We sell flying camera toys through toy and electronics chains, and want a folding camera quadcopter that goes into a coat pocket. Buyers are beginners from about 14 years up, who fly at home and in parks.

1. Folded, with nothing taken off, it fits a pouch of 155 x 105 x 60 mm.
2. It weighs at most 180 g ready to fly.
3. Full thrust is at least twice its weight, so that it copes with light wind.
4. It hovers for 15 minutes on one charge.
5. The pilot tilts the camera in flight from level to straight down, within 2 seconds. The camera also clears a flat floor by 3 mm at every angle while the craft stands on it.
6. It holds its place indoors without satellite signals, notices a wall half a metre ahead, and lights the way ahead at dusk.
7. It opens and folds by hand, without tools. Once open, each arm stays put against a sideways push of 2 N at its motor.
8. A push of 10 N at the end of an arm or at a foot does no damage.
9. The battery comes out without tools. It charges outside the craft within 10 hours, from our standard lead: micro-USB, 5 V, 0.5 A.
10. It works in dry air from 5 to 40 °C.
11. We need 200,000 a year.
12. The maker is a contract factory for toys and small electronics. It has plastics, sheet-metal, machining, finishing and electronics shops, and the usual suppliers of standard mechanical and electrical components.

The designer's answer:

**Four big rotors in a small pouch**

Hover time sets the rotor size and the pouch sets everything else. I allow 140 g at first, but the pieces add up to about 160 g, so I size for that: 0.16 x 9.81 = 1.57 N. I choose rotors 127 mm across and budget 19 W for hover. A cell of 1,800 mAh at 3.7 V holds 6.7 Wh, which lasts 21 minutes at 19 W. Rotors of 76 mm would be easier to stow, but hover power rises as the diameter falls: 19 x 127 / 76 = 32 W, and the cell is empty after 13 minutes.

A rigid 127 mm propeller doesn't fit the pouch. On a folded front arm it would make the craft 194 mm long if it lay lengthwise and 185 mm wide if it lay across, and no angle between satisfies both limits. So each rotor has two separate blades on pivots 5 mm from its axis. They fold along the arm, fly out by centrifugal force and give way when they hit something.

The front arms fold back and the rear arms fold forward, so two arms share each flank. On one level, the rear root, 14 mm across, would have to stand outside the front arm. Its pivot would move from 27 to 41 mm off the centreline, and an arm of the same shape would make the craft about 122 mm wide. I put the rear roots 24 mm lower instead, and all four pivots stay at 27 mm.

The body is stacked to suit: vented belly, battery tunnel, deck, main board, top shell. The rear arms hinge on the belly, the front ones on the deck.

Opened, the front arms swing 110° and the rear ones 120°. Motors on one side then stand 130 mm apart, which leaves just over 2 mm between the tip circles, and the rotor planes are 22 mm apart in height as well. The front tips pass the shoulders by about 3.5 mm.

**Arms that stay open**

The fold axes are upright. With level axes, a 10 N push upward at the motor would put 10 x 0.078 = 0.78 N m on the catch. With upright axes, lift goes into the hinge's rim and the piece above it, and the catch only locates the arm.

Each arm's eye turns on a hollow 5.4 mm post with 0.2 mm of play, and its rim bears on a thrust ring with 0.1 mm of end float. A springy tab, moulded with the deck or belly, clicks into a notch at each end of the swing. At a friction of 0.5 it gives way at 0.24 N m, or 3.1 N at the motor. The second notch lies 4° beyond the open stop, so the tab stays bent and presses the arm on that stop. The stop's head is keyed into the piece above, which props it.

**Motors, blades and supply**

I use a bought 1503 brushless outrunner, 3,600 rpm/V, driving the rotor directly. A geared brushed motor would add teeth and brushes that wear. At 10,500 rpm a rotor should give 1.1 N for 0.009 N m; the motor's peak is 0.0095 N m. The front rotors carry more and hover at 6,800 rpm: 0.009 x (6,800 / 10,500)² = 0.0038 N m, against 0.005 N m rated. Two 2 x 5 x 2.5 mm ball bearings guide the shaft, and a clip under the lower one holds the rotor down.

Each motor takes up to 4 A from the cell, which is 3.3 A rms in a lead. That rules out the small 1 A plugs, so the motors get keyed plugs rated at 3.5 A. Together they draw 16 A; the 10C cell gives 18 A and the battery connector carries 20 A. The motor leads run inside the hollow arms, leave through the eye and keep a loop of slack in the body.

**Camera, lamps and sensors**

The camera must move in flight, so a hand-set hinge is out. A 2 g servo turns the housing directly. Even if all of a 6 g housing sat at the window, 12 mm from the axis, it would need 0.0007 N m; the servo is rated at 0.01 N m. The housing runs on the servo's gear cap on the left and on a hollow trunnion on the right, which lets the camera's lead through. Gear friction holds the angle. There is no stabilised gimbal.

A second camera looks down through the belly for position hold. Two infrared emitters and a receiver sit in the nose between two headlights. Black sleeves round the emitters keep their light off the receiver inside the nose.

**The pack**

The cell sits in its own case with charger and fuse, and slides into the tunnel from behind. A latch under the pack's floor catches behind the belly's rear wall; finger and thumb pinch latch and floor together and draw the pack. The charger gives 0.28 A, well within the lead's 0.5 A: 1.8 / 0.28 = 6.4 hours, about 7 with the taper at the end.

**Making and assembling**

At 200,000 a year, injection moulding suits every shaped plastic piece. Shells, arms, covers and camera mount are ABS with walls of mostly 1.0 to 1.2 mm, 1.7 mm at the arms' roots. Blades are nylon, lenses clear polycarbonate, and the battery case is flame-retardant PC-ABS. Walls need draft, and the main pieces are shaped so that plain cores form their openings. The camera's flat window is die-cut from sheet.

The deck comes first. Nose, main board and camera go onto it, then the belly with the rear arms, then the front arms. The plugs of motors, nose, servo and video module go into the open board before the top shell closes it. The screws of the top shell come from below, and the rear arms are swung open to reach the front pivots. The battery plug's short leads are soldered once plug and board are in place, so changing a main board means unsoldering two joints.

**Check against the brief**

1. Folded size: met. Length 140 mm, from the guard beside the camera to the front motor pods, and 143 mm with the camera half tilted; width 94 mm over the parked rear blades; height 54 mm.
2. Mass: met at about 160 g, to be confirmed on the scales.
3. Thrust: 4 x 1.1 / 1.57 = 2.8 times the weight by calculation, on a full cell. Held level, the rear rotors give less: 2 x 1.1 x (1 + (5,600 / 6,800)²) / 1.57 = 2.35 times. To be tested, since the motor has only 5% of torque to spare at the top; the thrust on a half-empty cell must be worked out.
4. Hover: to be tested. 15 minutes need 4.75 of the 6.7 Wh if 19 W is right.
5. Camera: met. 90° takes 1.5 s at 60°/s. The bezel's lower corner sweeps a radius of 12.6 mm about an axis 17 mm up, which leaves 4.4 mm, and 3.5 mm with the hinges' play taken up.
6. Position hold and wall sensing: to be tested. Headlights: fitted; how far they light the way at dusk isn't shown and needs a sum.
7. Arms: they open by hand, the front pair first. The 3.1 N rests on an assumed friction, so to be tested. At 0.3 the nose's 40° slope holds only about 2 N, the limit itself; the tab must then be stiffer.
8. The 10 N push: to be tested. I estimate 20 MPa at a front leg and 36 MPa at a front open stop, which is close to what ABS stands, so the stop's root must be thickened before release. A push toward folded clicks the arm out of its catch first.
9. Battery: met, no tools and about 7 hours. The pinch force is to be tested.
10. Heat: to be tested. I expect the main board at 66 to 77 °C in 45 °C air; slots in the top shell and belly let air through. The cell's heat at 40 °C and its output at 5 °C have yet to be calculated.
11. Volume: not shown yet. Moulding suits it, but cavities, cycle times and assembly hours have to be planned for 200,000 a year.
12. Factory: met. Its plastics and electronics shops cover every made piece; the rest is bought.

The trade-offs I accept are open motors without seals, arms that rock by about 0.6° in their hinges, and a slow charge.

design.py (build123d, millimetres) builds the pieces and their assembly, and ends with product, the parts list, where each made piece names the folder of its shop programs. Its other words: bodies: what moves as one, the first standing still; joins: how the copies of a body hold; joints: a tree, each at 0 in the pose drawn; after: joints that move first; holds_by: the pair that keeps a setting, or hand, or load; stops: copies that meet at the end of a range; followers: pushed along until they touch; cables: drawn only; order: each copy with the way it comes from, and how far; show: about six seconds of the product at work; comes_out: pulls right out; limbs: a latch, tab or flap that bends as part of its piece; yearly: how many are made in a year; spec: the ratings, loads, sizes and flows of such a product; drives: what moves each axis; tools: tool points with their payload; balances: it walks, flies, swims or balances. Part 1 of 3:

FILE: design.py
"""Folding camera quadcopter, folded. +x runs to the tail, -y is the craft's left side, z = 0 is under its feet."""

import functools
import math

from build123d import *


# ---- Mouldings
WALL, ARM_WALL, DRAFT, BORE_DRAFT, GLUE_PLAY = 1.0, 1.1, 1.0, 0.6, 0.2
SHELL_SCREW, SMALL_SCREW = 1.7, 1.4  # tapping screws for plastics
PILOT = {SHELL_SCREW: 1.3, SMALL_SCREW: 1.1}
BOSS = {SHELL_SCREW: 3.6, SMALL_SCREW: 3.1}
SHELL_SCREW_LENGTH, SMALL_SCREW_LENGTH, TIP_ROOM = 5, 4, 0.8

# ---- Levels of the body, from the belly up
BELLY_Z, BELLY_TOP, DECK_Z, SPLIT_Z = 8.5, 17.3, 32.5, 35
DECK_TOP = DECK_Z + WALL
TUB_FRONT, TUB_REAR, TUB_HALF = -30.8, 59, 17.1  # the battery tunnel and the belly under it
TAIL_X = 63

# ---- Top shell. Rows: x, crown z, then y and z of the ridge, the shoulder, the side, and the edge of the dished field round the button
TOP_WALL, SKIRT_DRAFT = 1.0, 2.0
TOP_ROWS = [
    (-47, 49.5, 19.8, 52.3, 27.2, 52.0, 32.7, 46.3, 15.0, 49.5),
    (-43, 49.65, 20.1, 53.0, 27.3, 52.8, 33.0, 46.8, 14.5, 49.65),
    (-39, 49.8, 20.2, 53.7, 27.4, 53.5, 33.2, 47.2, 14.0, 49.8),
    (-33, 50.0, 19.0, 53.8, 26.6, 52.3, 33.1, 46.4, 13.2, 50.0),
    (-26, 50.25, 17.4, 53.8, 25.5, 50.6, 32.8, 45.3, 12.3, 50.25),
    (-15, 50.6, 15.0, 53.7, 24.5, 49.4, 32.3, 44.8, 10.6, 50.6),
    (-8, 50.85, 13.2, 53.4, 24.0, 48.6, 31.5, 44.6, 9.5, 50.85),
    (-1.5, 51.1, 11.6, 52.9, 21.2, 48.8, 26.6, 45.4, 8.3, 51.1),
    (4.5, 52.4, 10.4, 52.1, 18.2, 48.8, 22.1, 45.6, 6.0, 52.25),
    (8, 52.2, 10.0, 51.6, 17.0, 48.8, 20.3, 45.6, 5.0, 52.0),
    (14, 51.2, 9.5, 50.6, 16.0, 48.4, 19.3, 45.0, 4.8, 51.0),
    (30, 47.9, 9.5, 47.4, 15.5, 45.8, 19.0, 42.8, 4.8, 47.75),
    (46, 44.15, 9.5, 43.8, 15.5, 42.6, 18.8, 40.2, 4.8, 44.05),
    (58, 41.1, 9.5, 40.8, 15.3, 40.2, 18.4, 38.4, 4.8, 41.0),
    (65, 39.2, 8.5, 39.0, 13.3, 38.6, 16.0, 37.2, 4.3, 39.15),
]
SEAM_X, SEAM_RADIUS, SEAM_GAP = -41, 157, 0.1  # the nose seam is an arc in plan
SCOOP_Z, SCOOP_RISE = 49.7, 2.0  # the dished field's floor at the seam, and its slope
BUTTON_FRONT, BUTTON_REAR, BUTTON_X = (-27.8, 11.2), (-2.2, 7.5), -15
BUTTON_SEAT, BUTTON_PLAY, BUTTON_TRAVEL = 47.6, 0.25, 0.3
BUTTON_FLOAT = 0.5  # between its flange and the shell, so that no tolerance holds the switch down
FUNNEL, FUNNEL_TILT, FUNNEL_STEP, FUNNEL_RINGS = (-33, 25.8, 51.2), 25, 0.55, (8.6, 6.6, 4.8, 3.0)
TRIM_LINE = [(-29, 26.9), (-17, 26.2), (-5.5, 25.2), (8.6, 16.8), (12.5, 15.6), (26, 14.8), (52, 14.3)]
TRIM_WIDTH, TRIM_DEPTH = 0.7, 0.3
CHANNEL_FROM, CHANNEL_TO, CHANNEL_RADIUS = (17.6, 11.4, 50.5), (54, 11, 43.3), 2.2
CHANNEL_VENT = (19, 41, 1.0)  # the slot along the flute's floor: x from and to, width
SLOT_FRONT, SLOT_REAR, SLOT_TOP = -26.5, 8, 41.5  # the opening that a front arm swings in
SHELL_POSTS = [(-28.5, 22), (53, 7.5)]  # a driver reaches them inside the rear pods and through the belly
POST_D, POST_BORE, POST_FLOOR = 5.4, 3.6, 1.1  # hollow screw posts
SHELL_SEAT = 34.2  # where the heads of the top shell's screws bear

# ---- Nose
LAMP_X, LAMP_Y, LAMP_Z, LAMP_D, LENS_D = -60, 23.5, 41.3, 16.6, 14.6
BARREL_ROOT_X = -39
BARREL_ROOT = [(33.6, 33.8), (33.2, 47.2), (27.4, 53.5), (20.2, 53.7), (11, 47.9), (11.5, 37), (16.5, DECK_Z), (32.2, DECK_Z)]
BRIDGE_X, BRIDGE_Z, NOTCH_HALF = -50.5, (39.3, 47.5), 13.3
PORT_Z, PORT_D, PORT_TUBE, PORT_BORE, EMITTER_Y, EMITTER_HOLE = 43.5, 6.4, 5.2, 2.9, 5.7, 1.5
PORT_DEEP, NOSE_SCREW_Y, NOSE_LUG_X = 7.6, 10, -39.5
SENSOR_BOARD, SENSOR_BOARD_Z, EMITTER_LEGS = (25, 12, 0.8), 42, 3.7  # it stands between the nose's bosses and the chassis' forks
EMITTER, SLEEVE_WALL = (3, 3.8, 5.3), 0.35  # an infrared emitter's body, flange and height, and its shrunk sleeve's wall
HARNESS_Z, HARNESS_PITCH, LAMP_PAD_Y = 37.4, 1.6, (6.5, 4.9)  # where the nose's leads are soldered through it
LENS_THICK, REFLECTOR_FLANGE, REFLECTOR_DEPTH, REFLECTOR_MOUTH = 1.4, 1.0, 9.6, 10.4
REFLECTOR_STEPS = [(5.05, -2.2), (4.65, -2.2), (4.35, -4), (3.95, -4), (3.55, -5.4), (3.15, -5.4)]  # radius and depth of the rings in its bowl

# ---- Arm hinges, in a hinge's frame: z = 0 under the eye, +x along the folded arm, +y toward the body
HINGE_Y = 27
FRONT_HINGE_X, REAR_HINGE_X = -10, 45.5
EYE_R, EYE_HIGH, EYE_LIFT, EYE_NECK = 7, 7, 0.5, 50
PIVOT_PLAY, END_FLOAT = 0.2, 0.1  # the eye's rim bears on a thrust ring, so an arm rocks 0.6 degrees, 0.8 at its foot
HUB_D, EYE_RIM, ROOT_INNER, ROOT_WALL, ROOT_X = 8.1, 1.4, 3, 1.7, (3, 19)  # the walls are thicker next to the eye
FRONT_ROOT_Z, REAR_ROOT_Z = DECK_TOP + EYE_LIFT, BELLY_Z + WALL + EYE_LIFT
PIVOT_SEAT, PIVOT_TOP, STOP_HALF, STOP_HIGH, KEY_TOP = 3.9, EYE_HIGH + END_FLOAT / 2, 0.8, 2.6, 9.3
# At a friction of 0.5 an arm clicks out of its detent at 0.24 N m, 3 N at the pod: twice the unbalance of a start with parked blades
DETENT_LENGTH, DETENT_THICK, DETENT_HIGH, DETENT_DEPTH, DETENT_GAP = 10.5, (2.55, 1.35), 6.3, 0.8, 0.25  # thick at root and tip
DETENT_FLANK, DETENT_BACK, DETENT_ROOT = 40, 8.75, 2.3  # the nose's slope, y of the tab's back, and the wall that it springs from
DETENT_LEAD = 4  # degrees by which the second notch lies beyond the open stop: the tab stays bent by 0.3 and presses the arm on it
LEAD_WINDOW = (122, 184)  # degrees round the eye at which the motor leads leave
LUG_TOP, LUG_BACK = 26.8, -13.4
TIE_BACK = -16  # the top shell's rib runs on behind the key of a front open stop, and props it
LUG_BEVEL = (3, 35)  # how far from the pivot the lug's top starts to fall toward the open rotor, and its slope

# ---- Arms: flank corners (x, y, radius), underside and back (x, z, radius), pod centre and its underside, cover screws, the leads' lane,
# the angles of the pod's screws, the swing, and x of the folded stop.
# The front swing ends where the blades still pass the shoulders by 3.5. Swings
FRONT_ARM = dict(outer=[(10, -EYE_R, 20), (23, -8, 40), (76, -6.3, 0)], inner=[(76, ROOT_INNER, 0)],
                 under=[(15, 0, 6), (23, -3.8, 4)], back=[(79, 4.4, 0), (22, 9.1, 8), (15, EYE_HIGH, 5)],
                 pod=(77.6, -2), low=-3.8, screws=[(29, -2.6), (56, -2.2)], lane=[(63, 0.6), (26, 0.6)], pod_screws=(76, 284), fold=110, stop=11)
REAR_ARM = dict(outer=[(9.5, -EYE_R, 6), (18, -11.5, 14), (71, -15, 0)], inner=[(71, -5.6, 0), (21, -1.8, 8), (12, ROOT_INNER, 4)],
                under=[(10.5, 0, 6), (16, -1.8, 6)], back=[(74, 6.9, 0), (22, 9.4, 10), (9, EYE_HIGH, 8)],
                pod=(73, -10), low=-1.8, screws=[(26, -7.3), (52, -9.2)], lane=[(58, -6.9), (25, -4.5)], pod_screws=(300,), fold=120, stop=9.2)
POD_D, POD_HIGH, POD_RECESS, ARM_EDGE = 19.2, 9.3, 2.5, 1.2
ROOT_RIBS = [(-6, 18, 1.25), (-20, 8, -1), (30, 7.5, -1), (90, 7, -1)]  # angle, reach and lower edge
COVER_THICK, COVER_PLAY, COVER_START, WELL_DEEP, WELL_D = 1.0, 0.1, 8.5, 1.4, 3.0
POD_SCREW_R, CROWN_HIGH, LEG_WALL = 5.95, 4.5, 1.05  # the cover's screws in the pod, and the ribs that carry the leg up into it
LEG_TOP, LEG_TIP = (-1.8, 4.4, -4.1, 4.1), (0.9, 3.6, -1.0, 3.5)  # x0, x1, y0, y1 from the pod's centre
FOOT_TOP, FOOT_TIP = (1.4, 6.4, -0.4, 5.4), (2.4, 5.8, 0.6, 4.9)

# ---- Motors (1503 outrunners), z = 0 under the bell
BELL_D, BELL_HIGH, BELL_WALL, BELL_GAP, CAP_TOP = 18, 6, 0.5, 0.3, 6.8
BASE_D, BASE_THICK, TUBE_D, MOTOR_PCD, MOTOR_THREAD = 15.6, 2, 6.5, 11, 1.6
BASE_Z = -BELL_GAP - POD_RECESS
MOTOR_HEAD, MOTOR_SCREW_LENGTH = (4.6, 0.6), 3  # wafer heads, which at 0.04 N m press the ABS with 9 MPa
STATOR_D, STATOR_Z, STATOR_HIGH, SLOTS, POLES, AIR_GAP = 15, 1.2, 3, 9, 12, 0.2
SHAFT_D, BEARING_D, BEARING_HIGH, BEARING_TOP = 2, 5, 2.5, 4.7  # MR52
BLADE_POST_R, BLADE_POST_D, SPOKES = 5, 3, 6

# ---- Blades, z = 0 under the eye. Rows: span, leading edge y and z, trailing edge y and z, thickness
# At 10500 rpm a rotor gives 1.1 N for 0.009 N m, by blade elements
BLADE_EYE_D, BLADE_EYE_HIGH, BLADE_LIFT, BLADE_PLAY, CAMBER = 5.4, 4.3, 0.05, 0.2, 0.04
BLADE_EDGE = 0.5  # the finest trailing edge that the mould fills
BLADE_ROWS = [
    (1.0, 2.1, 3.6, -2.1, 1.9, 1.7),
    (5, 3.1, 3.8, -2.5, 1.2, 1.65),
    (9.5, 4.9, 3.9, -3.7, 0.4, 1.45),
    (15, 6.8, 4.0, -5.8, -1.3, 1.25),
    (22, 7.1, 4.0, -7.2, -1.4, 1.1),
    (32, 6.7, 3.9, -7.3, 0.1, 1.0),
    (44, 5.4, 3.8, -5.7, 1.5, 0.85),
    (53, 4.1, 3.8, -3.9, 2.3, 0.8),
    (58.7, 3.2, 3.8, -2.6, 2.8, 0.75),
]
AEROFOIL = [(0, 0, 0.2), (0, 0, 0.9), (0.25, 1.7, 1.5), (0.62, 1.3, 0.75)]  # control points: shares of the chord, of the camber, of the thickness
BLADE_HEAD_D, BLADE_HEAD_HIGH, BLADE_SCREW_LENGTH = 4.8, 0.9, 4
# Parked: the angle of the rotor, and how far its outer and its inner blade are swung toward each other
PARKED = {"front left": (6, 4.7, 0.4), "front right": (-5, 1.2, 3.9), "rear left": (-16, 5.2, -0.3), "rear right": (-16, 5.2, -0.3)}

# ---- Camera, about its tilt axis. Rows: x, half width, z from and to, corner radius
TILT_X, TILT_Z, TILT_RANGE = -49, 17, 90  # with the hinges' play taken up, the bezel passes 3.5 over the floor
CAMERA_FRONT = [(0, 12.6, -10.3, 12.3, 4), (-4.2, 12.3, -9.1, 12.1, 4), (-8.5, 11.5, -6.6, 11.8, 4), (-11.6, 10.6, -4.7, 11.5, 3.8)]
CAMERA_BACK = [CAMERA_FRONT[0], (4, 12.4, -9.5, 11.3, 4), (7.5, 12.1, -7.2, 8.6, 3.8), (10, 11.4, -4, 5, 3.4)]
BEZEL, BEZEL_Z, BEZEL_THICK, BEZEL_RECESS = (19.4, 14.6, 3.2), 3.4, 1.0, 0.5
WINDOW, WINDOW_Y = (10.4, 10.8, 1.6), -2.4
CAMERA_VENTS, CAMERA_VENT = 7, (3.4, 0.9, 2.1)  # slots in its top: length, width, pitch
CAMERA_SCREWS, DOWEL_HIGH = [(6.5, 6.5), (-2.5, -5)], 0.8  # the front half's bosses enter the back half's
MODULE_SIDE, MODULE_BASE, MODULE_LENS, MODULE_HIGH = 8, 3, 6, 5.5
TRUNNION_D, TRUNNION_BORE, TRUNNION_END = 8, 5.8, 10.5  # on the left it is the servo's gear cap
DRUM_IN, CHEEK_IN, CHEEK_EDGE, CHEEK_OUT, CHEEK_R, CHEEK_FRONT, CHEEK_REAR = 13, 21.3, 25, 28.5, 9.5, -8.5, 18
DRUM_RIBS = [(DRUM_IN, 0.8), (16.3, 0.65), (16.5, 0.3), (18.9, 0.2), (19.1, -0.1), (CHEEK_IN, -0.2)]  # y of each step, and how far it stands beyond the cheek
CHEEK_RECESS, CHEEK_SCOOP = (-4.1, 2.9, 3.3, 6.2), (-2.6, 1.6, 5.4, 0.9)  # the oval: x, z, width, height; the dish round it: x, z, width, depth
DRUM_SCREWS, DRUM_SEAT = [(8, 6.6), (8, -6.6)], 16
# A 2 g hobby servo: x from and to, thickness and height of its case; reach and thickness of its lugs; its spline's diameter and end
SERVO, SERVO_LUG, SPLINE_D, SPLINE_END = (-4, 12, 8.2, 13), (3, 0.8), 3, 8
HORN_Y, HORN_HUB, HORN_ARM = 7.4, 5, (8, 3.4, 1.2)  # its stock horn: inner face, hub, and the arm's length, width and thickness
TONGUE_Y, TONGUE_THICK, BELLY_POST = (7, 16), 1.6, (-25, 11)
BRACKET_X, BRACKET_Z, BRACKET_WALL, LEAD_SLIT = 12.3, (-8.6, 7.6), 1.15, 1.8  # the channels that tie each drum to the body

# ---- Battery and electronics
PACK_X, PACK_HALF, PACK_Z, PACK_WALL = (-9.5, 63), 15.5, (BELLY_TOP + 0.1, DECK_Z - 0.3), 1.0
CELL, CELL_X, CELL_BOARD, PAD_THICK = (52, 28, 11), 35.5, 2, 0.5  # the pouch has 1.3 above it to swell into, and 0.9 of its length to spare
# The latch hangs under the pack's closed floor, which is its stop; 4.5 N at its end free it
LATCH_ROOT, LATCH_END, LATCH_HALF, LATCH_GAP, LATCH_THICK, LATCH_BARB = 44.5, 69, 8, 2.8, 1.8, 1.1
CHARGER, CHARGER_X = (14, 28, 0.8), -1.1
SOCKET, PLUG, PIN_PITCH, PIN_D = (6, 10, 5), (5, 10, 5), 5, 2
PLUG_WAIST = (-4.4, 3.6)  # y of its two grooves' floors, which differ, so that it fits its notch one way up
RAIL_Y, RAIL_DIP, PACK_STOP_Y = 10.5, (-2, 30), 13.2
BOARD, BOARD_X, BOARD_Z, BOARD_HOLES, BOARD_HOLE_D = (70, 32, 0.8), 6, 37, [(-19.5, 13.4), (31.8, 13.4)], 2
SOCKET_X, SOCKETS = -24, {"Servo": (-8.9, 3), "Nose": (-0.5, 5), "Video": (8.4, 4)}  # y and ways of the JST SH sockets on the board
NOSE_WAYS = ["GND", "VSYS", "ECHO", "BEAM_RETURN", "LAMPS_RETURN"]  # from the left
BATTERY_PAD_X, CELL_PAD_X = -20.7, 1.1  # where the heavy leads are soldered through the boards
FRONT_MOTOR_SOCKET, REAR_MOTOR_SOCKET, MOTOR_PITCH = (-2, 12.3), (37.3, 5.4), 1.5
SWITCH_SIDE, SWITCH_HIGH, SWITCH_TOP = 6, 3.5, 5
BAROMETER, FOAM, FOAM_POCKET = (14, -3.2), (4, 4, 3), (2.7, 2.2, 1.2)  # the chip's place on the board, and its foam cap
VIDEO, VIDEO_X, VIDEO_Z, VIDEO_HOLES = (28, 18, 0.8), 8, 12.2, [(-3.5, -6.5), (19.5, 6.5)]
FLOW_X = 35
VENT_X, VENT_WIDTH, VENT_PITCH, OUTER_VENT_Y = [(-21, -7), (-1, 17), (22, 29), (41, 50)], 1.8, 3.2, 13.2


# ======================================================================== shapes that many pieces share
def slope(degrees):
    return math.tan(math.radians(degrees))


def polar(radius, degrees):
    return radius * math.cos(math.radians(degrees)), radius * math.sin(math.radians(degrees))


def outline(corners, z=0.0, inset=0.0):
    """A closed wire through anticlockwise corners (x, y, radius), moved inward by inset."""
    points, bends = [Vector(c[0], c[1], z) for c in corners], []
    for k, corner in enumerate(corners):
        a, b = (points[k] - points[k - 1]).normalized(), (points[(k + 1) % len(points)] - points[k]).normalized()
        turn = math.atan2(a.cross(b).Z, a.dot(b))
        inward = Vector(-a.Y - b.Y, a.X + b.X).normalized()
        tip = points[k] + inward * (inset / math.cos(turn / 2))
        radius = max(corner[2] - math.copysign(1, turn) * inset, 0.2) if corner[2] else 0
        reach = radius * abs(math.tan(turn / 2))
        bends.append((tip - a * reach, tip + inward * math.copysign(radius / math.cos(turn / 2) - radius, turn), tip + b * reach))
    edges = []
    for last, bend in zip(bends[-1:] + bends, bends):
        if (bend[0] - last[2]).length > 1e-4:
            edges.append(Edge.make_line(last[2], bend[0]))
        if (bend[2] - bend[0]).length > 1e-4:
            edges.append(Edge.make_three_point_arc(*bend))
    return Wire(edges)


def rect(x0, x1, y0, y1, radius=0.0):
    (x0, x1), (y0, y1) = sorted((x0, x1)), sorted((y0, y1))
    return [(x0, y0, radius), (x1, y0, radius), (x1, y1, radius), (x0, y1, radius)]


def around(x, y, wide, high, radius=0.0):
    return rect(x - wide / 2, x + wide / 2, y - high / 2, y + high / 2, radius)


def block(corners, z0, z1, inset=0.0, draft=DRAFT, at=Plane.XY):
    """A prism with that outline at z0, which narrows toward z1 by its draft."""
    if not draft:
        return at * Solid.extrude(Face(outline(corners, z0, inset)), (0, 0, z1 - z0))
    return at * Solid.make_loft([outline(corners, z0, inset), outline(corners, z1, inset + abs(z1 - z0) * slope(draft))], ruled=True)


def peg(x, y, d, z0, z1, draft=BORE_DRAFT, at=Plane.XY):
    """A pin or bore of diameter d at z0, which narrows toward z1 by its draft."""
    foot, high = Plane((x, y, z0), (1, 0, 0), (0, 0, z1 - z0)), abs(z1 - z0)
    return at * (Solid.make_cone(d / 2, d / 2 - high * slope(draft), high, foot) if draft else Solid.make_cylinder(d / 2, high, foot))


def turned(profile, x=0.0, y=0.0, at=Plane.XY):
    """A body of revolution about the upright through x, y, from its corners (radius, z)."""
    return at * (Pos(x, y) * Solid.revolve(Face(Wire.make_polygon([(r, 0, z) for r, z in profile])), 360, Axis.Z))


def sector(r0, r1, a0, a1, z0, z1):
    """Part of a ring about z, between two angles."""
    return Rot(0, 0, a0) * Solid.revolve(Face(Wire.make_polygon([(r0, 0, z0), (r1, 0, z0), (r1, 0, z1), (r0, 0, z1)])), a1 - a0, Axis.Z)


def across(corners, half=60.0):
    """A side view (x, z, radius) drawn out across y."""
    return block(corners, -half, half, draft=0, at=Plane.XZ)


def pair(*shapes):
    """The shapes and their mirror images on the craft's other side."""
    return [s for shape in shapes for s in (shape, shape.mirror(Plane.XZ))]


def pilot(x, y, size, z0, z1, at=Plane.XY):
    """A tapping screw's cored hole from its mouth at z0 to z1, with a lead-in."""
    r, way = PILOT[size] / 2, math.copysign(1, z1 - z0)
    return turned([(0, z0), (r + 0.2, z0), (r + 0.03, z0 + way * 0.25), (r - 0.02, z1), (0, z1)], x, y, at)


def post(x, y, z0, seat, z1):
    """A hollow post from z0 to z1 and its bore: the screw's head bears at seat, and the boss of the piece above enters its top."""
    r, tip, floor = POST_D / 2, POST_D / 2 - (z1 - z0) * slope(BORE_DRAFT), seat + POST_FLOOR
    body = turned([(0, z0), (r, z0), (tip, z1 - 0.3), (tip - 0.2, z1), (0, z1)], x, y)
    bore = turned([(0, z0 - WALL), (POST_BORE / 2 + 0.03, z0 - WALL), (POST_BORE / 2 - 0.05, seat),
                   (SHELL_SCREW / 2 + 0.1, seat), (SHELL_SCREW / 2 + 0.1, floor),
                   (POST_BORE / 2 - 0.1, floor), (POST_BORE / 2 - 0.05, z1), (0, z1)], x, y)
    return body, bore


def spigot(x, y, seat, z1):
    """The boss that comes down from z1 into a hollow post, and its pilot hole."""
    floor, r = seat + POST_FLOOR, POST_BORE / 2 - 0.2
    body = turned([(0, floor), (r - 0.25, floor), (r, floor + 0.3), (r + (z1 - floor) * slope(BORE_DRAFT), z1), (0, z1)], x, y)
    return body, pilot(x, y, SHELL_SCREW, floor, seat + SHELL_SCREW_LENGTH + TIP_ROOM)


def even(rows, count):
    """Rows at even steps of x, on curves that pass through the given ones and never overshoot them."""
    rates = [[(v - u) / (b[0] - a[0]) for u, v in zip(a, b)] for a, b in zip(rows, rows[1:])]
    slopes = [rates[0], *([2 * p * q / (p + q) if p * q > 0 else 0 for p, q in zip(a, b)] for a, b in zip(rates, rates[1:])), rates[-1]]
    out = []
    for i in range(count):
        x = rows[0][0] + i * (rows[-1][0] - rows[0][0]) / (count - 1)
        k = min(sum(r[0] <= x for r in rows[1:]), len(rows) - 2)
        h = rows[k + 1][0] - rows[k][0]
        t = (x - rows[k][0]) / h
        out.append([(1 + 2 * t) * (1 - t) ** 2 * a + t * (1 - t) ** 2 * h * p + t * t * (3 - 2 * t) * b + t * t * (t - 1) * h * q
                    for a, b, p, q in zip(rows[k], rows[k + 1], slopes[k], slopes[k + 1])])
    return out


def bend(a, corner, b, full=0.64):
    """A curve from a to b that rounds the corner; 0.64 is a circle's share on an octagon."""
    return Edge.make_bezier(a, a + (corner - a) * full, b + (corner - b) * full, b)


def sunk(before, point, after, depth, drift=Vector()):
    """The corner of an anticlockwise section across x, moved in by a wall's depth; drift is how it wanders along x."""
    a, b = (point - before).normalized(), (after - point).normalized()
    inward = Vector(0, -a.Z - b.Z, a.Y + b.Y).normalized()
    return point + inward * (depth * math.hypot(1, drift.dot(inward)) / math.sqrt((1 + a.dot(b)) / 2))


FRONT_HINGE = Pos(FRONT_HINGE_X, -HINGE_Y, FRONT_ROOT_Z)  # the left one
REAR_HINGE = Pos(REAR_HINGE_X, HINGE_Y, REAR_ROOT_Z) * Rot(0, 0, 180)  # the right one
SCOOP_FLOOR = Plane((0, 0, SCOOP_Z - SEAM_X * slope(SCOOP_RISE)), x_dir=(1, 0, slope(SCOOP_RISE)), z_dir=(-slope(SCOOP_RISE), 0, 1))
FUNNEL_TOP = Plane(FUNNEL, (1, 0, 0), (0, slope(FUNNEL_TILT), 1))
BUTTON = [(BUTTON_FRONT[0], -BUTTON_FRONT[1], 1.6), (BUTTON_REAR[0], -BUTTON_REAR[1], 3.2), (*BUTTON_REAR, 3.2), (*BUTTON_FRONT, 1.6)]


# ======================================================================== top shell, button and nose
def skirt(row):
    """Half the body's width at the split."""
    return row[6] + (row[7] - SPLIT_Z) * slope(SKIRT_DRAFT)


@functools.cache
def top_skin(depth=0.0):
    """The top shell's outer body, or what lies that deep under its skin."""
    rows = even(TOP_ROWS, 29)
    marks = [[Vector(r[0], skirt(r), SPLIT_Z), *(Vector(r[0], r[k], r[k + 1]) for k in (6, 4, 2, 8)), Vector(r[0], 0, r[1])] for r in rows]
    other = lambda p: Vector(p.X, -p.Y, p.Z)
    sections = []
    for k, row in enumerate(marks):
        back, ahead, row = marks[max(k - 1, 0)], marks[min(k + 1, len(marks) - 1)], row + [other(row[4])]
        side, *upper = [sunk(*row[i - 1:i + 2], depth, (ahead[i] - back[i]) / (ahead[i].X - back[i].X)) for i in (1, 2, 3, 4, 5)]
        down = Vector(0, slope(SKIRT_DRAFT), -1)
        foot, knee = side + down * (side.Z - SPLIT_Z + 2 * depth), side + down * (0.42 * (side.Z - SPLIT_Z))
        corners = [side, *upper, *map(other, upper[2::-1]), other(side)]
        ends = [knee, *(a + (b - a) * share for a, b, share in zip(corners, corners[1:], (0.5, 0.5, 0.55, 0.15, 0.85, 0.45, 0.5, 0.5))), other(knee)]
        sections.append(Wire([Edge.make_line(foot, knee), *(bend(a, c, b) for a, c, b in zip(ends, corners, ends[1:])),
                              Edge.make_line(other(knee), other(foot)), Edge.make_line(other(foot), foot)]))
    return Solid.make_loft(sections)


def ahead_of_seam(past=0.0):
    """All that lies ahead of the nose seam, and past it by so much."""
    return Solid.make_cylinder(SEAM_RADIUS + past, 60, Plane((SEAM_X - SEAM_RADIUS, 0, 10), (-1, 0, 0), (0, 0, 1)))


def behind_tail(depth=0.0, lean=3.0):
    """All that lies behind the tail's face, which leans away from the split."""
    x = TAIL_X - depth
    return across([(x + 10 * slope(lean), SPLIT_Z - 10, 0), (90, SPLIT_Z - 10, 0), (90, SPLIT_Z + 20, 0), (x - 20 * slope(lean), SPLIT_Z + 20, 0)])


def channel(depth=0.0):
    """The flute beside the spine, round at its front end and fading toward the tail."""
    run, r = Vector(CHANNEL_TO) - Vector(CHANNEL_FROM), CHANNEL_RADIUS + depth
    side = Wire([Edge.make_three_point_arc((0, 0, -r), (r * 0.6, 0, -r * 0.8), (r, 0, 0)),
                 *Wire.make_polygon([(r, 0, 0), (CHANNEL_RADIUS - 0.6 + depth, 0, run.length + 4), (0, 0, run.length + 4), (0, 0, -r)], close=False).edges()])
    return Plane(CHANNEL_FROM, Vector(-run.Z, 0, run.X), run) * Solid.revolve(Face(side), 360, Axis.Z)


def funnel_back(depth):
    """The swelling that backs the stepped funnel on each shoulder."""
    deep = len(FUNNEL_RINGS) * FUNNEL_STEP + depth
    return turned([(0, -deep), (FUNNEL_RINGS[-1] / 2 + 0.6 + depth / 2, -deep), (FUNNEL_RINGS[0] / 2 + 3.6 + depth, 1.6), (0, 1.6)], at=FUNNEL_TOP)


def top_room(depth):
    """The room under the top shell, that deep under each of its outer faces."""
    return top_skin(depth).cut(behind_tail(depth)).cut(*pair(channel(depth))).cut(*pair(funnel_back(depth)))


def arm_slot(more=0.0):
    """The opening in the right shoulder."""
    return block([(SLOT_FRONT - more, 21, 0), (SLOT_REAR + more - 2, 17.8, 0), (SLOT_REAR + more, 21, 0),
                  (SLOT_REAR + more, 40, 0), (SLOT_FRONT - more, 40, 0)], DECK_TOP, SLOT_TOP + more, draft=3)


def eye_keeper(top, back):
    """The crossed ribs round a pivot's boss, which keep the arm's eye down. One runs back and takes the open stop's key.."""
    tie = block(rect(back, HUB_D / 2 - 0.1, -0.75, 0.75), top, PIVOT_TOP).cut(block(KEY, PIVOT_TOP, KEY_TOP + 0.3, -0.1, BORE_DRAFT))
    return [tie, block(around(0, 0, 1.2, HUB_D - 0.2), top, PIVOT_TOP, draft=BORE_DRAFT)]


def make_top_shell():
    bosses = [spigot(*SHELL_POSTS[0], SHELL_SEAT, 53), spigot(*SHELL_POSTS[1], SHELL_SEAT, 41.5),
              [FRONT_HINGE * s for s in spigot(0, 0, PIVOT_SEAT, 14)]]
    pivot = [bosses[2][0], *(FRONT_HINGE * rib for rib in eye_keeper(16, TIE_BACK))]
    with BuildPart() as room:
        add(top_room(TOP_WALL))
        add(block(BUTTON, SCOOP_Z + 1.5, BUTTON_SEAT, -1.3), mode=Mode.SUBTRACT)  # collar that guides the button
        add(pair(bosses[0][0], bosses[1][0], *pivot), mode=Mode.SUBTRACT)
    with BuildPart() as shell:
        add(top_skin())
        add([behind_tail(), *pair(channel())], mode=Mode.SUBTRACT)
        trim = [(x, y - TRIM_WIDTH / 2, 0) for x, y in TRIM_LINE] + [(x, y + TRIM_WIDTH / 2, 0) for x, y in TRIM_LINE[::-1]]
        add(Compound(pair(block(trim, SPLIT_Z + 2, 60, draft=0))).cut(top_skin(TRIM_DEPTH)), mode=Mode.SUBTRACT)
        for step, d in enumerate(FUNNEL_RINGS, 1):
            add(pair(Solid.extrude(Pos(0, 0, -step * FUNNEL_STEP) * Face(Wire.make_circle(d / 2, FUNNEL_TOP)), (0, 0, 6))), mode=Mode.SUBTRACT)
        add(room.part, mode=Mode.SUBTRACT)
        x0, x1, wide = CHANNEL_VENT
        add(pair(block(around((x0 + x1) / 2, CHANNEL_FROM[1], x1 - x0, wide, 0.45), BOARD_Z, CHANNEL_FROM[2], draft=0)), mode=Mode.SUBTRACT)
        add([ahead_of_seam(SEAM_GAP), *pair(arm_slot().cut(*pair(*pivot))), block(BUTTON, BUTTON_SEAT - 1, SCOOP_Z + 3, -0.05)], mode=Mode.SUBTRACT)
        add(pair(*(hole for _, hole in bosses)), mode=Mode.SUBTRACT)
    return shell.part


def make_power_button():
    """The panel on the craft's back: a flange keeps it under the shell, and its stem stands on the switch."""
    low, stem_end = BUTTON_SEAT - BUTTON_FLOAT - WALL, BOARD_Z + BOARD[2] + SWITCH_TOP
    above = lambda z: block(around(0, 0, 90, 40), z, z + 5, draft=0, at=SCOOP_FLOOR)
    with BuildPart() as button:
        add(block(BUTTON, low, SCOOP_Z + 3, BUTTON_PLAY))
        add(above(0.2), mode=Mode.SUBTRACT)
        fillet(button.faces().sort_by(Axis.Z)[-1].edges(), 0.4)
        add(block(BUTTON, low, low + WALL, -0.9))
        add(block(BUTTON, low, SCOOP_Z + 2, BUTTON_PLAY + WALL).cut(above(0.2 - WALL)), mode=Mode.SUBTRACT)
        add([block(around(BUTTON_X, 0, *size), SCOOP_Z + 0.5, stem_end, draft=BORE_DRAFT) for size in ((4.4, 1.1), (1.1, 4.4))])
    return button.part


def barrel(depth=0.0):
    """The right lamp barrel, from its round mouth to the shoulder's section."""
    mouth = [Vector(LAMP_X, LAMP_Y + y, LAMP_Z + z) for y, z in (polar(LAMP_D / 2 / math.cos(math.pi / 8), 45 * k - 22.5) for k in range(8))]
    sections = []
    for points in (mouth, [Vector(BARREL_ROOT_X, y, z) for y, z in BARREL_ROOT]):
        points = [sunk(points[k - 1], p, points[(k + 1) % 8], depth) for k, p in enumerate(points)]
        sections.append(Wire([bend((points[k - 1] + p) / 2, p, (p + points[(k + 1) % 8]) / 2) for k, p in enumerate(points)]))
    return Solid.make_loft(sections, ruled=True)


def bridge(depth=0.0):
    """What joins the barrels: its hollow top runs up to the dished field, its underside down to the deck."""
    side = [(-57, BRIDGE_Z[0] + 0.4, 0), (BRIDGE_X + 0.5, BRIDGE_Z[0], 2), (SEAM_X - 3.5, DECK_Z + 0.1, 3), (-36, DECK_Z - 0.04, 0), (-36, 60, 0), (-57, 60, 0)]
    notch = [(-60, -19.5, 0), (BRIDGE_X, -NOTCH_HALF, 4), (BRIDGE_X, NOTCH_HALF, 4), (-60, 19.5, 0)]
    trough = [(-25, 3.8, 0), (-12, 0, 14), (12, 0, 14), (25, 3.8, 0), (25, 20, 0), (-25, 20, 0)]
    uphill = Plane((BRIDGE_X, 0, BRIDGE_Z[1]), (0, 1, 0), (SEAM_X - BRIDGE_X, 0, SCOOP_Z - BRIDGE_Z[1]))
    with BuildPart() as part:
        add(block(side, -19, 19, depth, 0, Plane.XZ))
        add([block(notch, 20, 65, -depth, 0), block(trough, -20, 30, -depth, 0, uphill)], mode=Mode.SUBTRACT)
        if not depth:
            brow = [e for e in part.edges() if -56 < e.center().X < BRIDGE_X + 0.1 and abs(e.center().Y) < 18.5 and all(v.Z > PORT_Z for v in e.vertices())]
            fillet(brow, 1.2)
    return part.part.solid()


def nose_room(depth):
    seat = LAMP_X + LENS_THICK + REFLECTOR_FLANGE + depth
    return bridge(depth).fuse(*pair(barrel(depth))) & across(rect(seat, -30, 20, 60))


SENSOR_X = NOSE_LUG_X - SENSOR_BOARD[2]  # the face of the sensor's board


def make_nose():
    seat = LAMP_X + LENS_THICK + REFLECTOR_FLANGE
    with BuildPart() as nose:
        add([bridge(), *pair(barrel())])
        add(nose_room(WALL), mode=Mode.SUBTRACT)
        add(ahead_of_seam(-SEAM_GAP), mode=Mode.INTERSECT)
        mouth = [(0, LAMP_X), (LENS_D / 2 + 0.2, LAMP_X), (LENS_D / 2 + 0.05, LAMP_X + 0.2), (LENS_D / 2, seat),
                 (REFLECTOR_MOUTH / 2 + 1.1, seat), (REFLECTOR_MOUTH / 2 + 1.1, seat + 2), (0, seat + 2)]
        add(pair(turned(mouth, LAMP_Y, LAMP_Z, Plane.YZ)), mode=Mode.SUBTRACT)
        add(pair(peg(NOSE_SCREW_Y, PORT_Z, BOSS[SHELL_SCREW] + 0.2, BRIDGE_X + 0.5, SENSOR_X, at=Plane.YZ)))
        add(pair(pilot(NOSE_SCREW_Y, PORT_Z, SHELL_SCREW, SENSOR_X, SENSOR_X - 6, Plane.YZ)), mode=Mode.SUBTRACT)
        add(peg(0, PORT_Z, PORT_TUBE, BRIDGE_X - 1, BRIDGE_X + 2, 0, Plane.YZ), mode=Mode.SUBTRACT)
        add(pair(peg(EMITTER_Y, PORT_Z, EMITTER_HOLE, BRIDGE_X - 1, BRIDGE_X + 2, 0, Plane.YZ)), mode=Mode.SUBTRACT)
    return nose.part


def make_lamp_lens():
    """z = 0 on the reflector's flange, +z the way of the light."""
    r = (LENS_D - GLUE_PLAY) / 2
    with BuildPart() as lens:
        with BuildSketch(Plane.XZ):
            with BuildLine():
                Polyline((0, LENS_THICK + 0.4), (0, 0), (r - 0.3, 0), (r, 0.3), (r, LENS_THICK), (r - 1.6, LENS_THICK))
                TangentArc((0, LENS_THICK + 0.4), (r - 1.6, LENS_THICK), tangent=(1, 0))
            make_face()
        revolve(axis=Axis.Z)
    return lens.part


def make_reflector():
    """z = 0 on its flange's face. Its neck takes a 5 mm lamp."""
    r, mouth, neck, bore = LENS_D / 2 - 0.1, REFLECTOR_MOUTH / 2, -REFLECTOR_DEPTH + 3, (5 + GLUE_PLAY) / 2
    with BuildPart() as cup:
        with BuildSketch(Plane.XZ):
            Polygon((r, 0), (mouth, 0), *REFLECTOR_STEPS, (bore, neck),
                    (bore, -REFLECTOR_DEPTH + 0.3), (bore + 0.1, -REFLECTOR_DEPTH), (3.6, -REFLECTOR_DEPTH),
                    (3.7, neck - 0.4), (mouth - 0.3, -5.3), (mouth + 0.8, -2.7), (mouth + 1, -REFLECTOR_FLANGE), (r, -REFLECTOR_FLANGE), align=None)
        revolve(axis=Axis.Z)
    return cup.part


def make_port_insert():
    """The dark ring between the lamps, z = 0 on the nose's face. Its tube hoods the obstacle sensor's lens."""
    r, tube, bore = PORT_D / 2, (PORT_TUBE - GLUE_PLAY) / 2, PORT_BORE / 2
    with BuildPart() as ring:
        with BuildSketch(Plane.XZ):
            Polygon((r, 0), (r, 0.75), (r - 0.25, 1), (2.1, 1), (bore, -1.5), (bore + 0.07, -PORT_DEEP), (tube - 0.07, -PORT_DEEP),
                    (tube, -WALL), (tube, 0), align=None)
        revolve(axis=Axis.Z)
    return ring.part


# ======================================================================== chassis and belly
def swung(arm, x, y):
    """Where a point of the arm lies when it is open."""
    return polar(math.hypot(x, y), math.degrees(math.atan2(y, x)) - arm["fold"])


SEAT_REACH = HINGE_Y - TUB_HALF  # from a pivot to the tunnel's wall
STOP_BACK, DETENT_TIP = -DETENT_LENGTH - 1.4, 1.9
KEY = rect(STOP_BACK + 0.15, STOP_BACK + 2.55, -2, 2.4, 0.3)  # on the open stop: it enters the piece above, which props it


def vee(depth, radius, wide):
    """The corners of the detent's nose or notch: its rounded tip lies that deep in the eye."""
    apex = EYE_R - depth - radius * (1 / math.cos(math.radians(DETENT_FLANK)) - 1)
    half = (wide - apex) / slope(DETENT_FLANK)
    return [(-half, wide, 0), (0, apex, radius), (half, wide, 0)]


def hinge_seat(arm):
    """What an arm turns on, in its hinge's frame, as (added, cut, detent): the post, a thrust ring under the eye's rim,
    a stop at each end of the swing, and a springy tab whose nose clicks into the eye.."""
    floor, face, root, wall = -EYE_LIFT, EYE_R + DETENT_GAP, -DETENT_LENGTH, SEAT_REACH + 0.6
    pivot, bore = post(0, 0, floor, PIVOT_SEAT, PIVOT_TOP)
    open_stop = [(*swung(arm, 8, -EYE_R - 1.8), 0), (*swung(arm, 8, -EYE_R), 0), (*swung(arm, 5, -EYE_R), 0), (root, 1.2, 0),
                 (root, wall, 0), (root - DETENT_ROOT, wall, 0), (root - DETENT_ROOT, 4.6, 0), (STOP_BACK, 3.4, 0), (STOP_BACK, -1.5, 0)]
    added = [pivot, peg(0, 0, HUB_D - 0.2, floor, -END_FLOAT / 2), sector(EYE_R - EYE_RIM - 0.1, EYE_R - 0.1, -15, 190, floor, -END_FLOAT / 2),
             block(open_stop, floor, EYE_HIGH), block(KEY, floor, KEY_TOP, draft=BORE_DRAFT),
             block(rect(arm["stop"] - STOP_HALF, arm["stop"] + STOP_HALF, ROOT_INNER, wall), floor, STOP_HIGH)]
    tab = [(root - 0.5, DETENT_BACK - DETENT_THICK[0], 0), *vee(DETENT_DEPTH, 0.6, face), (DETENT_TIP, face, 0),
           (DETENT_TIP, face + DETENT_THICK[1], 0), (root - 0.5, DETENT_BACK, 0)]
    window = block(rect(root, DETENT_TIP + 1.05, EYE_R - 1.9, SEAT_REACH - 0.05), floor - WALL - 0.1, -END_FLOAT / 2, draft=0)
    return added, [bore, window], [block(tab, floor, DETENT_HIGH, draft=BORE_DRAFT), block(tab, floor - WALL, floor, draft=0)]


@functools.cache
def pan(depth=0.0):
    """The deck's outer body: it rounds off the top shell's outline underneath."""
    rows, sections = even(TOP_ROWS, 29), []
    for k, row in enumerate(rows):
        a, b = rows[max(k - 1, 0)], rows[min(k + 1, len(rows) - 1)]
        half = skirt(row) - depth * math.hypot(1, (skirt(b) - skirt(a)) / (b[0] - a[0]))
        low, top, r = DECK_Z + depth, SPLIT_Z + depth, 2.2 - 1.1 * depth
        lean = (top - SPLIT_Z) * slope(SKIRT_DRAFT)
        sections.append(Plane.YZ * outline([(0.1 - half, low, r), (half - 0.1, low, r), (half + lean, top, 0), (-half - lean, top, 0)], row[0]))
    return Solid.make_loft(sections)


def tub(rear=TUB_REAR, radius=3.0):
    return [(TUB_FRONT, -TUB_HALF, 3), (rear, -TUB_HALF, radius), (rear, TUB_HALF, radius), (TUB_FRONT, TUB_HALF, 3)]


LUG = [(10.5, SEAT_REACH + 0.9, 0), (LUG_BACK, SEAT_REACH + 0.9, 0), (LUG_BACK, -4, 4), (1.5, -4, 3), (10.5, 3.6, 3)]
TOWER, DUCT_MOUTH = rect(-8.6, 8.6, 5, SEAT_REACH + 0.8), 8.3
BUTTRESS_Y, BUTTRESS_TOP = (7, 7.3), SPLIT_Z - 0.25 - REAR_ROOT_Z  # it fills the corner between a lug and the deck's rim
EAR_BACK = -DETENT_LENGTH - DETENT_ROOT - 0.1
EAR = [(10.2, SEAT_REACH + 0.9, 0), (EAR_BACK, SEAT_REACH + 0.9, 0), (EAR_BACK, 4.5, 0), (STOP_BACK - 0.1, 3.3, 0), (STOP_BACK - 0.1, -3.6, 1),
       (-6.5, -3.6, 2), (-2.5, -5, 4), (4.6, -5, 5), (10.2, 2, 2)]
PLUG_X = PACK_X[0] - 0.2 - PLUG[0]
PLUG_Z = PACK_Z[0] + PACK_WALL + 1.2 + CHARGER[2]
# The leads' hatch, and vents under the board
DECK_OPENINGS = [rect(-29, -14, -8, 8, 1.5), rect(-9, -0.5, -12, 12, 2), rect(2.5, 29, -15, 15, 3), rect(34.5, 49.5, -14.5, 14.5, 3)]
LATCH_LOW = -LATCH_GAP - LATCH_THICK  # the latch's underside, from the pack's


def lug_bevel(depth=0.0):
    """What the right lug gives up to the rear blades' tips, or all above that depth under the bevel."""
    toward = Vector(swung(REAR_ARM, *REAR_ARM["pod"])).normalized()
    face = Plane(toward * LUG_BEVEL[0] + Vector(0, 0, LUG_TOP - REAR_ROOT_Z), z_dir=toward * slope(LUG_BEVEL[1]) + Vector(0, 0, 1))
    return peg(0, 0, 30, -depth, 8, 0, face)


def make_chassis():
    """The deck with the front hinges and the board's posts; under it the battery tunnel and the lugs over the rear hinges."""
    lug_low, lug_top, deck, split = (z - REAR_ROOT_Z for z in (BELLY_TOP, LUG_TOP, DECK_Z, SPLIT_Z))
    posts = [post(x, y, DECK_TOP, SHELL_SEAT, SHELL_SEAT + POST_FLOOR + 1.2) for x, y in SHELL_POSTS]
    added, cut, detent = hinge_seat(FRONT_ARM)
    with BuildPart() as lug:
        add(block(LUG, lug_low, lug_top))
        chamfer([e for e in lug.faces().sort_by(Axis.Z)[-1].edges() if e.center().Y < SEAT_REACH], 1.0)
        add(lug_bevel(), mode=Mode.SUBTRACT)
        add(block(TOWER, lug_top - 1, split))
        add(Solid.make_loft([outline(rect(LUG_BACK - more, 10.5 + more, y, SEAT_REACH + 0.85), z)
                             for more, y, z in zip((0.02, 0.2), BUTTRESS_Y, (lug_low, BUTTRESS_TOP))], ruled=True))
    with BuildPart() as chassis:
        add(pan())
        add(behind_tail(lean=-3), mode=Mode.SUBTRACT)
        add(block(tub(radius=0), DECK_Z + 0.5, BELLY_TOP, draft=BORE_DRAFT))
        add(pair(REAR_HINGE * lug.part))
        add([pan(WALL).cut(behind_tail(WALL, -3)), ahead_of_seam(SEAM_GAP), *pair(arm_slot())], mode=Mode.SUBTRACT)
        add(block(tub(80, 0), BELLY_TOP, DECK_Z, WALL + 0.08, BORE_DRAFT), mode=Mode.SUBTRACT)
        # The lugs are hollow, and each opens into a duct outside the tunnel's wall, which takes the motor leads up through the deck
        duct = SEAT_REACH + 0.05
        hollow = [(10.5, duct + ARM_WALL, 0), (LUG_BACK, duct + ARM_WALL, 0), *LUG[2:]]
        add(pair(REAR_HINGE * block(hollow, lug_low, lug_top - ARM_WALL, ARM_WALL).cut(lug_bevel(ARM_WALL))), mode=Mode.SUBTRACT)
        add(pair(*(REAR_HINGE * s for s in (block(rect(-7.4, 7.4, 6.1, duct), lug_low, split - WALL), block(rect(-12, 9.1, 8.1, duct), lug_low, deck),
                                            block(rect(-7, 7, DUCT_MOUTH, duct - 0.3), deck, split + 1, draft=0)))), mode=Mode.SUBTRACT)
        boss, hole = spigot(0, 0, PIVOT_SEAT, lug_top - 0.6)
        skin = [lug_bevel(0.5), block(rect(-1, 1, -5, -3.2), lug_low + 0.5, lug_top, draft=0)]
        add(pair(*(REAR_HINGE * s.cut(*skin) for s in (boss, *eye_keeper(lug_top - 0.6, LUG_BACK + 0.5)))))
        add(pair(REAR_HINGE * hole), mode=Mode.SUBTRACT)
        # Front hinges, the beam that joins their folded stops, and the posts of the top shell's screws
        add(block(around(FRONT_HINGE_X + FRONT_ARM["stop"], 0, 1.3, 2 * TUB_HALF), DECK_TOP, FRONT_ROOT_Z + STOP_HIGH))
        add(pair(*(FRONT_HINGE * s for s in added), *(body for body, _ in posts)))
        add(pair(*(FRONT_HINGE * s for s in cut), *(bore for _, bore in posts)), mode=Mode.SUBTRACT)
        add(pair(*(FRONT_HINGE * s for s in detent)))
        # Posts of the main board, forks for the nose's screws, bosses for the belly's
        add(pair(*(peg(x, y, BOSS[SHELL_SCREW] + 0.4, DECK_TOP, BOARD_Z) for x, y in BOARD_HOLES)))
        add(pair(*(pilot(x, y, SHELL_SCREW, BOARD_Z, DECK_Z - 0.1) for x, y in BOARD_HOLES)), mode=Mode.SUBTRACT)
        add(pair(block(rect(NOSE_LUG_X - 0.06, NOSE_LUG_X + 1.38, NOSE_SCREW_Y - 2.7, NOSE_SCREW_Y + 2.7), DECK_TOP, PORT_Z + 2.2, draft=BORE_DRAFT),
                 block(rect(NOSE_LUG_X + 1, NOSE_LUG_X + 5, NOSE_SCREW_Y - 0.6, NOSE_SCREW_Y + 0.6), DECK_TOP, PORT_Z - 3)))
        add(pair(block([(NOSE_SCREW_Y - 0.95, PORT_Z - 0.95, 0.9), (NOSE_SCREW_Y + 0.95, PORT_Z - 0.95, 0.9),
                        (NOSE_SCREW_Y + 1.1, PORT_Z + 3, 0), (NOSE_SCREW_Y - 1.1, PORT_Z + 3, 0)],
                       NOSE_LUG_X - 1, NOSE_LUG_X + 2, draft=0, at=Plane.YZ)), mode=Mode.SUBTRACT)
        add(pair(peg(*BELLY_POST, BOSS[SHELL_SCREW] + 0.5, DECK_Z, BELLY_TOP)))
        add(pair(pilot(*BELLY_POST, SHELL_SCREW, BELLY_TOP, BELLY_TOP + 5), peg(*BELLY_POST, 2, DECK_TOP, BELLY_TOP + 6.2)), mode=Mode.SUBTRACT)
        # The bulkhead whose notch takes the battery plug and whose ribs stop the pack's case, the deck's openings, and the leads' notches
        stop = PACK_X[0] + (DECK_Z - PACK_Z[0] - PACK_WALL) * slope(BORE_DRAFT)
        add([block(rect(PLUG_X + 1.7, PLUG_X + 3.3, -TUB_HALF + 0.8, TUB_HALF - 0.8), DECK_Z, BELLY_TOP, draft=BORE_DRAFT),
             *pair(block(rect(PLUG_X + 2.5, stop, PACK_STOP_Y - 0.7, PACK_STOP_Y + 0.7), DECK_Z, BELLY_TOP, draft=BORE_DRAFT))])
        add(block(rect(PLUG_X, PLUG_X + 5, PLUG_WAIST[0] - 0.15, PLUG_WAIST[1] + 0.15), BELLY_TOP, PLUG_Z + PLUG[2] + 0.2), mode=Mode.SUBTRACT)
        add([block(opening, DECK_Z - 0.1, DECK_TOP + 0.1, draft=0) for opening in DECK_OPENINGS], mode=Mode.SUBTRACT)
        add(pair(block(rect(TUB_FRONT - 1, TUB_FRONT + 4, DRUM_IN - 0.5, TONGUE_Y[1] - 0.2), BELLY_TOP, BELLY_TOP + 5)), mode=Mode.SUBTRACT)
    return chassis.part

def make_belly():
    """The vented tray under the battery, with the rear hinges on its ears.."""
    floor, tongue_low = BELLY_Z + WALL, BELLY_TOP - TONGUE_THICK
    added, cut, detent = hinge_seat(REAR_ARM)
    with BuildPart() as belly:
        add(block(tub(radius=1.5), BELLY_TOP, BELLY_Z, 0.15))
        fillet(belly.faces().sort_by(Axis.Z)[0].edges(), 1.0)
        add(pair(REAR_HINGE * block(EAR, -EYE_LIFT, -EYE_LIFT - WALL, draft=0),
                 REAR_HINGE * block(rect(EAR_BACK + 0.05, 10.1, SEAT_REACH - 0.04, SEAT_REACH + 0.9), -EYE_LIFT, BELLY_TOP - REAR_ROOT_Z, draft=BORE_DRAFT)))
        add(pair(*(REAR_HINGE * s for s in added)))
        add(block(tub(radius=1.5), BELLY_TOP, floor, WALL + 0.15), mode=Mode.SUBTRACT)
        add(pair(*(REAR_HINGE * s for s in cut)), mode=Mode.SUBTRACT)
        add(pair(*(REAR_HINGE * s for s in detent)))
        # Rails that the battery slides on, low in their middle and ramped up to their front ends, and the rib under its plug
        dip = across([(RAIL_DIP[0], BELLY_TOP, 0), (RAIL_DIP[0] + 4, BELLY_TOP - 1.5, 0), (RAIL_DIP[0] + 5, floor + 1.5, 2),
                      (RAIL_DIP[1] - 1, floor + 1.5, 2), (RAIL_DIP[1], BELLY_TOP, 0)])
        add(pair(block(rect(PACK_X[0] + 1, TUB_REAR - 0.8, RAIL_Y - 0.5, RAIL_Y + 0.5), floor, BELLY_TOP, draft=BORE_DRAFT).cut(dip)))
        add(block(rect(PLUG_X + 1.75, PLUG_X + 3.25, -1.4, 1.4), floor, PLUG_Z))
        # Front posts, which clamp the camera's tongues against the chassis; the tongues hook over the front wall
        add(pair(peg(*BELLY_POST, POST_D + 0.3, floor, tongue_low)))
        add(pair(peg(*BELLY_POST, POST_BORE + 0.1, BELLY_Z, tongue_low - POST_FLOOR), peg(*BELLY_POST, SHELL_SCREW + 0.2, floor, tongue_low, 0)),
            mode=Mode.SUBTRACT)
        add(block(rect(TUB_FRONT - 1, BELLY_POST[0] - 2.6, 0.2 - TONGUE_Y[1], TONGUE_Y[1] - 0.2), BELLY_TOP, tongue_low, draft=0), mode=Mode.SUBTRACT)
        # The notch in the rear wall, behind whose sill the battery's latch catches
        add(block(around(TUB_REAR, 0, 4, 2 * LATCH_HALF + 1.4), BELLY_TOP, PACK_Z[0] + LATCH_LOW - 0.15), mode=Mode.SUBTRACT)
        # Ways for the driver to the top shell's rear screws
        add(pair(peg(*SHELL_POSTS[1], POST_BORE + 0.4, BELLY_Z, floor + 0.1, 0)), mode=Mode.SUBTRACT)
        # Posts of the video module, pocket and window of the downward camera, vents
        add([peg(x, y, BOSS[SMALL_SCREW] + 0.2, floor, VIDEO_Z) for x, y in VIDEO_HOLES])
        add([pilot(x, y, SMALL_SCREW, VIDEO_Z, BELLY_Z - 0.1) for x, y in VIDEO_HOLES], mode=Mode.SUBTRACT)
        add(block(around(FLOW_X, 0, MODULE_SIDE + 2.4, MODULE_SIDE + 2.4, 1), floor, floor + 4))
        add(block(around(FLOW_X, 0, MODULE_SIDE + 0.3, MODULE_SIDE + 0.3), floor + 4, floor + 1.8), mode=Mode.SUBTRACT)
        add(peg(FLOW_X, 0, MODULE_LENS + 0.2, BELLY_Z, floor + 2, 0), mode=Mode.SUBTRACT)
        for x0, x1 in VENT_X:
            with BuildSketch(Plane.XY.offset(BELLY_Z)):
                with Locations(((x0 + x1) / 2, 0)), GridLocations(0, VENT_PITCH, 1, 5):
                    SlotOverall(x1 - x0, VENT_WIDTH)
                if x1 < FLOW_X:
                    with Locations([((x0 + x1) / 2, side * OUTER_VENT_Y) for side in (1, -1)]):
                        SlotOverall(x1 - x0, VENT_WIDTH)
            extrude(amount=WALL, mode=Mode.SUBTRACT)
    return belly.part


# ======================================================================== arms, covers and blades
def arm_plan(arm):
    """The arm seen from above: the eye, its two flanks, and a neck on the body's side."""
    neck = EYE_R * slope(EYE_NECK / 2)
    return [(-EYE_R, -EYE_R, EYE_R), *arm["outer"], *arm["inner"], (neck + (EYE_R - ROOT_INNER) / slope(EYE_NECK), ROOT_INNER, 4),
            (neck, EYE_R, EYE_R), (-EYE_R, EYE_R, EYE_R)]


def arm_flanks(arm, inset=0.0):
    return block(arm_plan(arm), -6, 12, inset - 6 * slope(DRAFT))


def root_flanks(arm, more=0.0):
    """The thickening of both flanks next to the eye, grown by so much."""
    return (arm_flanks(arm, 0.5) & across(rect(ROOT_X[0], ROOT_X[1] + more, -10, 15))).cut(arm_flanks(arm, ROOT_WALL + more))


def under_arm(arm, lift=0.0):
    """All that lies under the arm's underside, lifted by so much."""
    return block([(-40, -60, 0), (130, -60, 0), (130, arm["low"], 0), *arm["under"][::-1], (-40, 0, 0)], -60, 60, -lift, 0, Plane.XZ)


def under_back(arm, depth=0.0):
    """All that lies under the arm's back, that deep."""
    return block([(-20, -20, 0), (arm["back"][0][0], -20, 0), *arm["back"], (-20, EYE_HIGH, 0)], -30, 30, depth, 0, Plane.XZ)


def cover_screws(arm):
    return arm["screws"] + [(arm["pod"][0] + x, arm["pod"][1] + y) for x, y in (polar(POD_SCREW_R, a) for a in arm["pod_screws"])]


def motor_holes(x=0.0, y=0.0):
    return [(x + u, y + v) for u, v in (polar(MOTOR_PCD / 2, a) for a in (0, 120, 240))]


def arm_shell(arm):
    """A channel that is open underneath, from the eye to the motor's pod."""
    (x, y), low = arm["pod"], arm["low"]
    seat, boss_end, notches = low + POD_HIGH - POD_RECESS, low + WELL_DEEP + COVER_THICK, (0, arm["fold"] + DETENT_LEAD)
    with BuildPart() as room:
        add(arm_flanks(arm, ARM_WALL))
        add(under_back(arm, ARM_WALL), mode=Mode.INTERSECT)
        # The root's thicker walls, and ribs from the hub that carry the arm's bending
        add([root_flanks(arm), across(rect(-EYE_R, ROOT_X[1] - 2, EYE_HIGH - ROOT_WALL, 12))], mode=Mode.SUBTRACT)
        add([Rot(0, 0, a) * block(rect(0, reach, -0.7, 0.7), EYE_HIGH + 0.5, z) for a, reach, z in ROOT_RIBS], mode=Mode.SUBTRACT)
        add([peg(x, y, POD_D - 0.5, seat - ARM_WALL, seat + 8, 0), peg(0, 0, HUB_D + 0.1, EYE_HIGH, -6.5)], mode=Mode.SUBTRACT)
        add(peg(x, y, POD_D - 2 * ARM_WALL, low - 0.5, seat - ARM_WALL, DRAFT))
        add([peg(*polar(EYE_R - 0.3, 90 + a), 3.0, EYE_HIGH, -6.5) for a in notches], mode=Mode.SUBTRACT)  # backs the detent's notches
        # A bulkhead backs the flank where it meets its stop; the leads pass under its shallow end
        for y0, z, half in ((-1.2, COVER_THICK + 0.15, 0.85), (-EYE_R, 4.5, 0.8)):
            add(block(rect(arm["stop"] - half, arm["stop"] + half, y0, ROOT_INNER), EYE_HIGH, z), mode=Mode.SUBTRACT)
        add([peg(u, v, BOSS[SMALL_SCREW] + 0.15, 10, boss_end) for u, v in cover_screws(arm)], mode=Mode.SUBTRACT)
    with BuildPart() as shell:
        add(arm_flanks(arm))
        add(under_back(arm), mode=Mode.INTERSECT)
        back = [f for f in shell.faces() if f.normal_at().Z > 0.7]
        rim = [e for f in back for e in f.edges() if sum(e in g.edges() for g in back) == 1 and e.center().X < arm["outer"][-1][0] - 1]
        fillet(rim, ARM_EDGE)
        add(under_arm(arm), mode=Mode.SUBTRACT)
        add(peg(x, y, POD_D, low, low + POD_HIGH, DRAFT))
        add(room.part, mode=Mode.SUBTRACT)
        # The motor's seat with its screw holes, room for the shaft's clip, and the slot for its leads
        add(peg(x, y, BASE_D + 0.5, low + POD_HIGH, seat, DRAFT), mode=Mode.SUBTRACT)
        add([peg(u, v, MOTOR_THREAD + 0.2, seat - ARM_WALL - 0.1, seat, 0) for u, v in motor_holes(x, y)], mode=Mode.SUBTRACT)
        add([peg(x, y, 5, seat - ARM_WALL - 0.1, seat, 0), block(around(x - 5.8, y, 3, 4, 0.8), seat - ARM_WALL - 0.1, seat, draft=0)], mode=Mode.SUBTRACT)
        add([pilot(u, v, SMALL_SCREW, boss_end, low + WELL_DEEP + SMALL_SCREW_LENGTH + 0.6) for u, v in cover_screws(arm)], mode=Mode.SUBTRACT)
        # The eye: its bore, a detent notch for each end of the swing, and the window for the leads
        r = (POST_D + PIVOT_PLAY) / 2
        add(turned([(0, -1), (r + 0.2, -1), (r + 0.2, 0), (r, 0.3), (r - EYE_HIGH * slope(BORE_DRAFT), EYE_HIGH), (0, EYE_HIGH)]), mode=Mode.SUBTRACT)
        notch = block(vee(DETENT_DEPTH + 0.03, 0.55, EYE_R + 1), -1, EYE_HIGH + 1, slope(BORE_DRAFT), -BORE_DRAFT)
        add([Rot(0, 0, a) * notch for a in notches], mode=Mode.SUBTRACT)
        add(sector(HUB_D / 2 + 0.1, EYE_R - EYE_RIM, *LEAD_WINDOW, EYE_HIGH - 2, EYE_HIGH + 1), mode=Mode.SUBTRACT)
    return shell.part


def leg(arm, top, tip, length, inset=0.0, share=1.0):
    """A leg under the pod, or the core that hollows a share of its length."""
    end = [a + (b - a) * share for a, b in zip(top, tip)]
    levels = [outline(rect(*top, 1), 0, inset), outline(rect(*end, 0.8), -length * share, inset)]
    if inset:
        levels.insert(0, outline(rect(*top, 1), POD_HIGH, inset - POD_HIGH * slope(BORE_DRAFT)))
    return Pos(*arm["pod"], arm["low"]) * Solid.make_loft(levels, ruled=True)
